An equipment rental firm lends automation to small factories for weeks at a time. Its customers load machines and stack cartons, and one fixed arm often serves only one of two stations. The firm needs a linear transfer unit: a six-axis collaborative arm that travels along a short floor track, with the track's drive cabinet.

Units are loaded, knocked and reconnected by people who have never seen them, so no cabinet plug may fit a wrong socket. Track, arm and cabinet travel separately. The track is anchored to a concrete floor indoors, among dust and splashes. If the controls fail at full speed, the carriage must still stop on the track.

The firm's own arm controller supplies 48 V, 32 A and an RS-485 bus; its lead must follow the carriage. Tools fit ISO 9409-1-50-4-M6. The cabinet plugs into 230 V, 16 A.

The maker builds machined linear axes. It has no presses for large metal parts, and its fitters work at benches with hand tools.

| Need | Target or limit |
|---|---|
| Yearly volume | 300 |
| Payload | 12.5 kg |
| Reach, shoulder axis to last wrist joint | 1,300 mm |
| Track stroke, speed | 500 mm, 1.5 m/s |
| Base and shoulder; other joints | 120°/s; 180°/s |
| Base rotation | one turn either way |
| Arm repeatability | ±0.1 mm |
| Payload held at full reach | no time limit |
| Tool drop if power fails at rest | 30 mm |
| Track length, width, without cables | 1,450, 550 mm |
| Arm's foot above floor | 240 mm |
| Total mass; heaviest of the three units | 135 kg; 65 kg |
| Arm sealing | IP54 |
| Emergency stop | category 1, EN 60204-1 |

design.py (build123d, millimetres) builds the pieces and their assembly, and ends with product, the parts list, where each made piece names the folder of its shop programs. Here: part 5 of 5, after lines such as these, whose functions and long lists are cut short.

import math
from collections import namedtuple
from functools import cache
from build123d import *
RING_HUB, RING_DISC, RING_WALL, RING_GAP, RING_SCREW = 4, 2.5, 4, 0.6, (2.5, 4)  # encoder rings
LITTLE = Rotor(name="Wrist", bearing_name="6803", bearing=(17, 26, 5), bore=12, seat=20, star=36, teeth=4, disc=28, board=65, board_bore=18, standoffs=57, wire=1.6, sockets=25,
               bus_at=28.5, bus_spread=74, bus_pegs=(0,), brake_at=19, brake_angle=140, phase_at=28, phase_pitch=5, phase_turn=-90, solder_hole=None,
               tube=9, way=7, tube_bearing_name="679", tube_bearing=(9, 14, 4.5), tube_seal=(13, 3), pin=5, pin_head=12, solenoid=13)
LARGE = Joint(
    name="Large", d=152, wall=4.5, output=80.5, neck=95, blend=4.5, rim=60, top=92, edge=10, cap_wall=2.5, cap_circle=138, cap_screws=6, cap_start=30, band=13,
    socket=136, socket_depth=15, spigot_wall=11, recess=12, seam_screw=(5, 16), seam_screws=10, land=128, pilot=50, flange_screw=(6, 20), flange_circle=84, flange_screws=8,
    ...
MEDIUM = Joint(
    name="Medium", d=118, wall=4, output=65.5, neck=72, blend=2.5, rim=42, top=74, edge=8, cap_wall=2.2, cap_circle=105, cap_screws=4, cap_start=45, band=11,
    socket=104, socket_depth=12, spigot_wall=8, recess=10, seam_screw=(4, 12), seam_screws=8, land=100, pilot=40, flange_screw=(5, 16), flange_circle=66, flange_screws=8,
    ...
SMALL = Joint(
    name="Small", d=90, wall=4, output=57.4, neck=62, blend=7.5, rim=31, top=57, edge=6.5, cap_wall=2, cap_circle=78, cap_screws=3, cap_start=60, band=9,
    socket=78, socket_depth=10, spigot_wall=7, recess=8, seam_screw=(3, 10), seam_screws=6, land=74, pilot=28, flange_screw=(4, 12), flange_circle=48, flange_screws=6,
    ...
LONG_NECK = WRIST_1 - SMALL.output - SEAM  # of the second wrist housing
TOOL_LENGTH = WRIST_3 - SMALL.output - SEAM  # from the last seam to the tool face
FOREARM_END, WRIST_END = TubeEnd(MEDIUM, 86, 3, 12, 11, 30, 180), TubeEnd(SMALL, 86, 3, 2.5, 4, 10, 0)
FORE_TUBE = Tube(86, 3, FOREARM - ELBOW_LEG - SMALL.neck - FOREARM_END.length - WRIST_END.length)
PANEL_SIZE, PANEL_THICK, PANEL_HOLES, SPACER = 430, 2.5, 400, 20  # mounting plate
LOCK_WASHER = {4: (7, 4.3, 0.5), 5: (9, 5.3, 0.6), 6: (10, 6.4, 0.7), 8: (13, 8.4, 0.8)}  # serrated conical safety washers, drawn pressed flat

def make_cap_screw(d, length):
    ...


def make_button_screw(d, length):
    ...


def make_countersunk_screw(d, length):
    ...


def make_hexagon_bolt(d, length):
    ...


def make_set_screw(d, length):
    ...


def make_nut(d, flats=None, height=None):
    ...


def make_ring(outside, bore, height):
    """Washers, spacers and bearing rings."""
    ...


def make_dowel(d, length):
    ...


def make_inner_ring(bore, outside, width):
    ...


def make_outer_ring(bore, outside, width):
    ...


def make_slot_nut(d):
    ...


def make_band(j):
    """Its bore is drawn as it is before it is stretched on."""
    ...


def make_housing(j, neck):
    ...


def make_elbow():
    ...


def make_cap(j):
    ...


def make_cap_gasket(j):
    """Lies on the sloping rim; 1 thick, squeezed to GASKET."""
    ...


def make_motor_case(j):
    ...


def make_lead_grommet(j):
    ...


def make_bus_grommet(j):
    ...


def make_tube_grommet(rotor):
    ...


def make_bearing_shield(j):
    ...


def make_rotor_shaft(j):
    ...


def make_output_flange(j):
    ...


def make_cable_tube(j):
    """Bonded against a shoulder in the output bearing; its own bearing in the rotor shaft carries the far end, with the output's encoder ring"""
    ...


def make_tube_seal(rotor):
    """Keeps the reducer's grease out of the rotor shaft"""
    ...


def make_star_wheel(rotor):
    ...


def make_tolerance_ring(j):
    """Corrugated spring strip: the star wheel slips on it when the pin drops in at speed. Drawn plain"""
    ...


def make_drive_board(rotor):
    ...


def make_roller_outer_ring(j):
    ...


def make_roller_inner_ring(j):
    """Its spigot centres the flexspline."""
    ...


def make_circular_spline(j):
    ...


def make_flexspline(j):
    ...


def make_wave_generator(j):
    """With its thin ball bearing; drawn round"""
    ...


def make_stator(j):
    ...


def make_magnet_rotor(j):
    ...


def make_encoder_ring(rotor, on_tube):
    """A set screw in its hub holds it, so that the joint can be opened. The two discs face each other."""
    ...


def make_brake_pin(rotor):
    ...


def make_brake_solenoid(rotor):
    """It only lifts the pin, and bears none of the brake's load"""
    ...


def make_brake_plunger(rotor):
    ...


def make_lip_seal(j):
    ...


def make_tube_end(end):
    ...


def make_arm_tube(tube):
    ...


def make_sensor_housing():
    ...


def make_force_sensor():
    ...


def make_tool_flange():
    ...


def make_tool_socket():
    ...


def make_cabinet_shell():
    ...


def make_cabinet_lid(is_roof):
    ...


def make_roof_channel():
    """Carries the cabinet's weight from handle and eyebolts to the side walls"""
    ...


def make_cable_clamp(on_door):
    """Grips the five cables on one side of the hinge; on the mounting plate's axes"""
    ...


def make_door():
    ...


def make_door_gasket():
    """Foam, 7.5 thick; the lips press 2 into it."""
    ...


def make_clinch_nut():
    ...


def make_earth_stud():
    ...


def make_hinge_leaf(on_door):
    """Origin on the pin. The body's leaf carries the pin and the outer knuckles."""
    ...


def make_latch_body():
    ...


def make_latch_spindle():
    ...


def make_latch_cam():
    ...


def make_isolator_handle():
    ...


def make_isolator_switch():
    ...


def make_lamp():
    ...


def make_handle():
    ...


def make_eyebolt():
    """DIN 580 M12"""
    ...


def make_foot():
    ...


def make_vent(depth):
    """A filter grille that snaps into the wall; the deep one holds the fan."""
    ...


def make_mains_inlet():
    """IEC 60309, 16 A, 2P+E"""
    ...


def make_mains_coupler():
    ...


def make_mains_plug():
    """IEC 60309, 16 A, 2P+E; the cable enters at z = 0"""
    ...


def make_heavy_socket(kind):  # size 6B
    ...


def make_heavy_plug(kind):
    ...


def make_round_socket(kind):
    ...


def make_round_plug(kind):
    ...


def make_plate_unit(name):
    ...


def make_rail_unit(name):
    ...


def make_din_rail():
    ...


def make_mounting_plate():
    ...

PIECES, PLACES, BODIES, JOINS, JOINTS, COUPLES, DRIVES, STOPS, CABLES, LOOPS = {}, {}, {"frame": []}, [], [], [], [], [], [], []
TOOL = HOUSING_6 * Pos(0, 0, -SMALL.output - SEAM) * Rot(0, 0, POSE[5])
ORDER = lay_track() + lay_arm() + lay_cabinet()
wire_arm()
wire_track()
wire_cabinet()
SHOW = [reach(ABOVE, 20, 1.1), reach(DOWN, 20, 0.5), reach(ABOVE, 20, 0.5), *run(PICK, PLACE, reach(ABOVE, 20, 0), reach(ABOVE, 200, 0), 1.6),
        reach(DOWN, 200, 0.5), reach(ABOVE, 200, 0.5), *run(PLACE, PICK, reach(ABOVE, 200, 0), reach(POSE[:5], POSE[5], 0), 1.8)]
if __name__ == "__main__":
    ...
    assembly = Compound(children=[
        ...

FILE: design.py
        *[place * make_rotor_shaft(MEDIUM) for place in PLACES["Medium rotor shaft"]],  # Medium rotor shaft
        *[place * make_magnet_rotor(MEDIUM) for place in PLACES["Medium rotor"]],  # Medium rotor
        *[place * make_motor_case(MEDIUM) for place in PLACES["Medium motor case"]],  # Medium motor case
        *[place * make_stator(MEDIUM) for place in PLACES["Medium stator"]],  # Medium stator
        *[place * make_bearing_shield(MEDIUM) for place in PLACES["Medium bearing shield"]],  # Medium bearing shield
        *[place * make_tolerance_ring(MEDIUM) for place in PLACES["Medium tolerance ring"]],  # Medium tolerance ring
        *[place * make_wave_generator(MEDIUM) for place in PLACES["Medium wave generator"]],  # Medium wave generator
        *[place * make_circular_spline(MEDIUM) for place in PLACES["Medium circular spline"]],  # Medium circular spline
        *[place * make_flexspline(MEDIUM) for place in PLACES["Medium flexspline"]],  # Medium flexspline
        *[place * make_roller_inner_ring(MEDIUM) for place in PLACES["Medium roller inner ring"]],  # Medium roller inner ring
        *[place * make_roller_outer_ring(MEDIUM) for place in PLACES["Medium roller outer ring"]],  # Medium roller outer ring
        *[place * make_cable_tube(MEDIUM) for place in PLACES["Medium cable tube"]],  # Medium cable tube
        *[place * make_housing(MEDIUM, MEDIUM.neck) for place in PLACES["Medium housing"]],  # Medium housing
        *[place * make_lip_seal(MEDIUM) for place in PLACES["Medium lip seal"]],  # Medium lip seal
        *[place * make_output_flange(MEDIUM) for place in PLACES["Medium output flange"]],  # Medium output flange
        *[place * make_lead_grommet(MEDIUM) for place in PLACES["Medium lead grommet"]],  # Medium lead grommet
        *[place * make_bus_grommet(MEDIUM) for place in PLACES["Medium bus grommet"]],  # Medium bus grommet
        *[place * make_band(MEDIUM) for place in PLACES["Medium band"]],  # Medium band
        *[place * make_elbow() for place in PLACES["Elbow"]],  # Elbow
        *[place * make_arm_tube(FORE_TUBE) for place in PLACES["Forearm tube"]],  # Forearm tube
        *[place * make_tube_end(FOREARM_END) for place in PLACES["Forearm tube end"]],  # Forearm tube end
        *[place * make_tube_end(WRIST_END) for place in PLACES["Wrist tube end"]],  # Wrist tube end
        *[place * make_rotor_shaft(SMALL) for place in PLACES["Small rotor shaft"]],  # Small rotor shaft
        *[place * make_magnet_rotor(SMALL) for place in PLACES["Small rotor"]],  # Small rotor
        *[place * make_motor_case(SMALL) for place in PLACES["Small motor case"]],  # Small motor case
        *[place * make_stator(SMALL) for place in PLACES["Small stator"]],  # Small stator
        *[place * make_inner_ring(*LITTLE.bearing) for place in PLACES["Bearing 6803 inner ring"]],  # Bearing 6803 inner ring
        *[place * make_outer_ring(*LITTLE.bearing) for place in PLACES["Bearing 6803 outer ring"]],  # Bearing 6803 outer ring
        *[place * make_bearing_shield(SMALL) for place in PLACES["Small bearing shield"]],  # Small bearing shield
        *[place * make_star_wheel(LITTLE) for place in PLACES["Wrist star wheel"]],  # Wrist star wheel
        *[place * make_tolerance_ring(SMALL) for place in PLACES["Small tolerance ring"]],  # Small tolerance ring
        *[place * make_encoder_ring(LITTLE, False) for place in PLACES["Wrist motor encoder ring"]],  # Wrist motor encoder ring
        *[place * make_encoder_ring(LITTLE, True) for place in PLACES["Wrist output encoder ring"]],  # Wrist output encoder ring
        *[place * make_wave_generator(SMALL) for place in PLACES["Small wave generator"]],  # Small wave generator
        *[place * make_circular_spline(SMALL) for place in PLACES["Small circular spline"]],  # Small circular spline
        *[place * make_flexspline(SMALL) for place in PLACES["Small flexspline"]],  # Small flexspline
        *[place * make_roller_inner_ring(SMALL) for place in PLACES["Small roller inner ring"]],  # Small roller inner ring
        *[place * make_roller_outer_ring(SMALL) for place in PLACES["Small roller outer ring"]],  # Small roller outer ring
        *[place * make_cable_tube(SMALL) for place in PLACES["Small cable tube"]],  # Small cable tube
        *[place * make_inner_ring(*LITTLE.tube_bearing) for place in PLACES["Bearing 679 inner ring"]],  # Bearing 679 inner ring
        *[place * make_outer_ring(*LITTLE.tube_bearing) for place in PLACES["Bearing 679 outer ring"]],  # Bearing 679 outer ring
        *[place * make_tube_seal(LITTLE) for place in PLACES["Wrist tube seal"]],  # Wrist tube seal
        *[place * make_tube_grommet(LITTLE) for place in PLACES["Wrist tube grommet"]],  # Wrist tube grommet
        *[place * make_brake_solenoid(LITTLE) for place in PLACES["Wrist brake solenoid"]],  # Wrist brake solenoid
        *[place * make_brake_plunger(LITTLE) for place in PLACES["Wrist brake plunger"]],  # Wrist brake plunger
        *[place * make_brake_pin(LITTLE) for place in PLACES["Wrist brake pin"]],  # Wrist brake pin
        *[place * make_drive_board(LITTLE) for place in PLACES["Wrist drive board"]],  # Wrist drive board
        *[place * make_housing(SMALL, SMALL.neck) for place in PLACES["Small housing"]],  # Small housing
        *[place * make_lip_seal(SMALL) for place in PLACES["Small lip seal"]],  # Small lip seal
        *[place * make_output_flange(SMALL) for place in PLACES["Small output flange"]],  # Small output flange
        *[place * make_lead_grommet(SMALL) for place in PLACES["Small lead grommet"]],  # Small lead grommet
        *[place * make_bus_grommet(SMALL) for place in PLACES["Small bus grommet"]],  # Small bus grommet
        *[place * make_band(SMALL) for place in PLACES["Small band"]],  # Small band
        *[place * make_housing(SMALL, LONG_NECK) for place in PLACES["Long wrist housing"]],  # Long wrist housing
        *[place * make_band(SMALL) for place in PLACES["Grey band"]],  # Grey band
        *[place * make_sensor_housing() for place in PLACES["Sensor housing"]],  # Sensor housing
        *[place * make_force_sensor() for place in PLACES["Force sensor"]],  # Force sensor
        *[place * make_tool_flange() for place in PLACES["Tool flange"]],  # Tool flange
        *[place * make_tool_socket() for place in PLACES["Tool socket"]],  # Tool socket
        *[place * make_cap_gasket(LARGE) for place in PLACES["Large cap gasket"]],  # Large cap gasket
        *[place * make_cap(LARGE) for place in PLACES["Large cap"]],  # Large cap
        *[place * make_cap_gasket(MEDIUM) for place in PLACES["Medium cap gasket"]],  # Medium cap gasket
        *[place * make_cap(MEDIUM) for place in PLACES["Medium cap"]],  # Medium cap
        *[place * make_cap_gasket(SMALL) for place in PLACES["Small cap gasket"]],  # Small cap gasket
        *[place * make_cap(SMALL) for place in PLACES["Small cap"]],  # Small cap
        *[place * make_cap(SMALL) for place in PLACES["Silver cap"]],  # Silver cap
        *[place * make_cabinet_shell() for place in PLACES["Cabinet shell"]],  # Cabinet shell
        *[place * make_cabinet_lid(False) for place in PLACES["Cabinet floor"]],  # Cabinet floor
        *[place * make_cabinet_lid(True) for place in PLACES["Cabinet roof"]],  # Cabinet roof
        *[place * make_roof_channel() for place in PLACES["Roof channel"]],  # Roof channel
        *[place * make_earth_stud() for place in PLACES["Earth stud"]],  # Earth stud
        *[place * make_foot() for place in PLACES["Foot"]],  # Foot
        *[place * make_eyebolt() for place in PLACES["Eyebolt"]],  # Eyebolt
        *[place * make_handle() for place in PLACES["Handle"]],  # Handle
        *[place * make_vent(60) for place in PLACES["Filter fan"]],  # Filter fan
        *[place * make_vent(22) for place in PLACES["Outlet filter"]],  # Outlet filter
        *[place * make_mains_inlet() for place in PLACES["Mains inlet"]],  # Mains inlet
        *[place * make_mains_coupler() for place in PLACES["Mains coupler"]],  # Mains coupler
        *[place * make_heavy_socket("Heavy") for place in PLACES["Heavy socket"]],  # Heavy socket
        *[place * make_heavy_plug("Heavy") for place in PLACES["Heavy plug"]],  # Heavy plug
        *[place * make_heavy_socket("Safety") for place in PLACES["Safety socket"]],  # Safety socket
        *[place * make_heavy_plug("Safety") for place in PLACES["Safety plug"]],  # Safety plug
        *[place * make_round_socket("Round") for place in PLACES["Round socket"]],  # Round socket
        *[place * make_round_plug("Round") for place in PLACES["Round plug"]],  # Round plug
        *[place * make_round_socket("Sensor") for place in PLACES["Sensor socket"]],  # Sensor socket
        *[place * make_round_plug("Sensor") for place in PLACES["Sensor plug"]],  # Sensor plug
        *[place * make_round_socket("Network") for place in PLACES["Network socket"]],  # Network socket
        *[place * make_round_plug("Network") for place in PLACES["Network plug"]],  # Network plug
        *[place * make_mounting_plate() for place in PLACES["Mounting plate"]],  # Mounting plate
        *[place * make_plate_unit("Servo drive") for place in PLACES["Servo drive"]],  # Servo drive
        *[place * make_plate_unit("Line filter") for place in PLACES["Line filter"]],  # Line filter
        *[place * make_plate_unit("Braking resistor") for place in PLACES["Braking resistor"]],  # Braking resistor
        *[place * make_din_rail() for place in PLACES["Top hat rail"]],  # Top hat rail
        *[place * make_rail_unit("Terminal block") for place in PLACES["Terminal block"]],  # Terminal block
        *[place * make_rail_unit("Circuit breaker") for place in PLACES["Circuit breaker"]],  # Circuit breaker
        *[place * make_rail_unit("Contactor") for place in PLACES["Contactor"]],  # Contactor
        *[place * make_rail_unit("Power supply") for place in PLACES["Power supply"]],  # Power supply
        *[place * make_rail_unit("Motion controller") for place in PLACES["Motion controller"]],  # Motion controller
        *[place * make_rail_unit("Safety relay") for place in PLACES["Safety relay"]],  # Safety relay
        *[place * make_nut(6, 10, SPACER) for place in PLACES["Spacer"]],  # Spacer
        *[place * make_door() for place in PLACES["Door"]],  # Door
        *[place * make_door_gasket() for place in PLACES["Door gasket"]],  # Door gasket
        *[place * make_cable_clamp(True) for place in PLACES["Door cable clamp"]],  # Door cable clamp
        *[place * make_cable_clamp(False) for place in PLACES["Wall cable clamp"]],  # Wall cable clamp
        *[place * make_isolator_handle() for place in PLACES["Isolator handle"]],  # Isolator handle
        *[place * make_isolator_switch() for place in PLACES["Isolator switch"]],  # Isolator switch
        *[place * make_lamp() for place in PLACES["Lamp"]],  # Lamp
        *[place * make_latch_body() for place in PLACES["Latch body"]],  # Latch body
        *[place * make_latch_spindle() for place in PLACES["Latch spindle"]],  # Latch spindle
        *[place * make_latch_cam() for place in PLACES["Latch cam"]],  # Latch cam
        *[place * make_hinge_leaf(False) for place in PLACES["Hinge body leaf"]],  # Hinge body leaf
        *[place * make_hinge_leaf(True) for place in PLACES["Hinge door leaf"]],  # Hinge door leaf
        *[place * make_mains_plug() for place in PLACES["Mains plug"]],  # Mains plug
        *[place * make_button_screw(3, 8) for place in PLACES["Button screw M3x8"]],  # Button screw M3x8
        *[place * make_button_screw(4, 6) for place in PLACES["Button screw M4x6"]],  # Button screw M4x6
        *[place * make_button_screw(4, 8) for place in PLACES["Button screw M4x8"]],  # Button screw M4x8
        *[place * make_button_screw(5, 12) for place in PLACES["Button screw M5x12"]],  # Button screw M5x12
        *[place * make_button_screw(5, 16) for place in PLACES["Button screw M5x16"]],  # Button screw M5x16
        *[place * make_button_screw(5, 8) for place in PLACES["Button screw M5x8"]],  # Button screw M5x8
        *[place * make_button_screw(6, 10) for place in PLACES["Button screw M6x10"]],  # Button screw M6x10
        *[place * make_button_screw(6, 12) for place in PLACES["Button screw M6x12"]],  # Button screw M6x12
        *[place * make_button_screw(6, 16) for place in PLACES["Button screw M6x16"]],  # Button screw M6x16
        *[place * make_cap_screw(2.5, 8) for place in PLACES["Cap screw M2.5x8"]],  # Cap screw M2.5x8
        *[place * make_cap_screw(3, 10) for place in PLACES["Cap screw M3x10"]],  # Cap screw M3x10
        *[place * make_cap_screw(3, 12) for place in PLACES["Cap screw M3x12"]],  # Cap screw M3x12
        *[place * make_cap_screw(3, 14) for place in PLACES["Cap screw M3x14"]],  # Cap screw M3x14
        *[place * make_cap_screw(3, 16) for place in PLACES["Cap screw M3x16"]],  # Cap screw M3x16
        *[place * make_cap_screw(3, 20) for place in PLACES["Cap screw M3x20"]],  # Cap screw M3x20
        *[place * make_cap_screw(3, 6) for place in PLACES["Cap screw M3x6"]],  # Cap screw M3x6
        *[place * make_cap_screw(4, 10) for place in PLACES["Cap screw M4x10"]],  # Cap screw M4x10
        *[place * make_cap_screw(4, 12) for place in PLACES["Cap screw M4x12"]],  # Cap screw M4x12
        *[place * make_cap_screw(4, 16) for place in PLACES["Cap screw M4x16"]],  # Cap screw M4x16
        *[place * make_cap_screw(4, 20) for place in PLACES["Cap screw M4x20"]],  # Cap screw M4x20
        *[place * make_cap_screw(4, 25) for place in PLACES["Cap screw M4x25"]],  # Cap screw M4x25
        *[place * make_cap_screw(4, 28) for place in PLACES["Cap screw M4x28"]],  # Cap screw M4x28
        *[place * make_cap_screw(4, 8) for place in PLACES["Cap screw M4x8"]],  # Cap screw M4x8

        *[place * make_cap_screw(5, 12) for place in PLACES["Cap screw M5x12"]],  # Cap screw M5x12
        *[place * make_cap_screw(5, 16) for place in PLACES["Cap screw M5x16"]],  # Cap screw M5x16
        *[place * make_cap_screw(5, 20) for place in PLACES["Cap screw M5x20"]],  # Cap screw M5x20
        *[place * make_cap_screw(5, 25) for place in PLACES["Cap screw M5x25"]],  # Cap screw M5x25
        *[place * make_cap_screw(5, 30) for place in PLACES["Cap screw M5x30"]],  # Cap screw M5x30
        *[place * make_cap_screw(5, 70) for place in PLACES["Cap screw M5x70"]],  # Cap screw M5x70
        *[place * make_cap_screw(6, 12) for place in PLACES["Cap screw M6x12"]],  # Cap screw M6x12
        *[place * make_cap_screw(6, 14) for place in PLACES["Cap screw M6x14"]],  # Cap screw M6x14
        *[place * make_cap_screw(6, 20) for place in PLACES["Cap screw M6x20"]],  # Cap screw M6x20
        *[place * make_cap_screw(6, 22) for place in PLACES["Cap screw M6x22"]],  # Cap screw M6x22
        *[place * make_cap_screw(6, 30) for place in PLACES["Cap screw M6x30"]],  # Cap screw M6x30
        *[place * make_cap_screw(6, 50) for place in PLACES["Cap screw M6x50"]],  # Cap screw M6x50
        *[place * make_cap_screw(8, 16) for place in PLACES["Cap screw M8x16"]],  # Cap screw M8x16
        *[place * make_cap_screw(8, 22) for place in PLACES["Cap screw M8x22"]],  # Cap screw M8x22
        *[place * make_cap_screw(8, 25) for place in PLACES["Cap screw M8x25"]],  # Cap screw M8x25
        *[place * make_cap_screw(8, 30) for place in PLACES["Cap screw M8x30"]],  # Cap screw M8x30
        *[place * make_clinch_nut() for place in PLACES["Clinch nut M4"]],  # Clinch nut M4
        *[place * make_countersunk_screw(3, 10) for place in PLACES["Countersunk screw M3x10"]],  # Countersunk screw M3x10
        *[place * make_countersunk_screw(3, 12) for place in PLACES["Countersunk screw M3x12"]],  # Countersunk screw M3x12
        *[place * make_countersunk_screw(3, 8) for place in PLACES["Countersunk screw M3x8"]],  # Countersunk screw M3x8
        *[place * make_countersunk_screw(4, 10) for place in PLACES["Countersunk screw M4x10"]],  # Countersunk screw M4x10
        *[place * make_countersunk_screw(4, 12) for place in PLACES["Countersunk screw M4x12"]],  # Countersunk screw M4x12
        *[place * make_countersunk_screw(5, 16) for place in PLACES["Countersunk screw M5x16"]],  # Countersunk screw M5x16
        *[place * make_dowel(3, 8) for place in PLACES["Dowel 3x8"]],  # Dowel 3x8
        *[place * make_dowel(4, 10) for place in PLACES["Dowel 4x10"]],  # Dowel 4x10
        *[place * make_dowel(5, 16) for place in PLACES["Dowel 5x16"]],  # Dowel 5x16
        *[place * make_dowel(6, 16) for place in PLACES["Dowel 6x16"]],  # Dowel 6x16
        *[place * make_dowel(8, 20) for place in PLACES["Dowel 8x20"]],  # Dowel 8x20
        *[place * make_hexagon_bolt(12, 40) for place in PLACES["Hexagon screw M12x40"]],  # Hexagon screw M12x40
        *[place * make_nut(12, 18, 6) for place in PLACES["Lock nut M12"]],  # Lock nut M12
        *[place * make_nut(12) for place in PLACES["Nut M12"]],  # Nut M12
        *[place * make_nut(5) for place in PLACES["Nut M5"]],  # Nut M5
        *[place * make_nut(6) for place in PLACES["Nut M6"]],  # Nut M6
        *[place * make_nut(8) for place in PLACES["Nut M8"]],  # Nut M8
        *[place * make_nut(20, 24, 4) for place in PLACES["Panel nut M20"]],  # Panel nut M20
        *[place * make_nut(22, 27, 4) for place in PLACES["Panel nut M22"]],  # Panel nut M22
        *[place * make_set_screw(*RING_SCREW) for place in PLACES["Set screw M2.5x4"]],  # Set screw M2.5x4
        *[place * make_slot_nut(4) for place in PLACES["Slot nut M4"]],  # Slot nut M4
        *[place * make_slot_nut(6) for place in PLACES["Slot nut M6"]],  # Slot nut M6
        *[place * make_ring(24, 13, 2.5) for place in PLACES["Washer M12"]],  # Washer M12
        *[place * make_ring(*LOCK_WASHER[4]) for place in PLACES["Lock washer M4"]],  # Lock washer M4
        *[place * make_ring(*LOCK_WASHER[5]) for place in PLACES["Lock washer M5"]],  # Lock washer M5
        *[place * make_ring(*LOCK_WASHER[6]) for place in PLACES["Lock washer M6"]],  # Lock washer M6
        *[place * make_ring(*LOCK_WASHER[8]) for place in PLACES["Lock washer M8"]],  # Lock washer M8
    ])

    product = {
        "name": "Cobot transfer unit with six-axis arm and drive cabinet",
        "yearly": 300,
        "pieces": PIECES,
        "bodies": BODIES,
        "joins": JOINS,
        "joints": JOINTS,
        "stops": STOPS,
        "loops": LOOPS,
        "couples": COUPLES,
        "drives": DRIVES,
        "tools": [{"on": "Tool flange-1", "at": tuple((TOOL * Pos(0, 0, -TOOL_LENGTH)).position), "payload_kg": 12.5}],
        "cables": CABLES,
        "order": ORDER,
        "show": SHOW,
        "stands": False,
        "mounted": ["Floor mount-1", "Floor mount-2"],
        "spec": {"grams": 118500, "volts": 230, "watts": 900},  # track 55 kg, arm 33.5 kg, cabinet 30 kg
    }
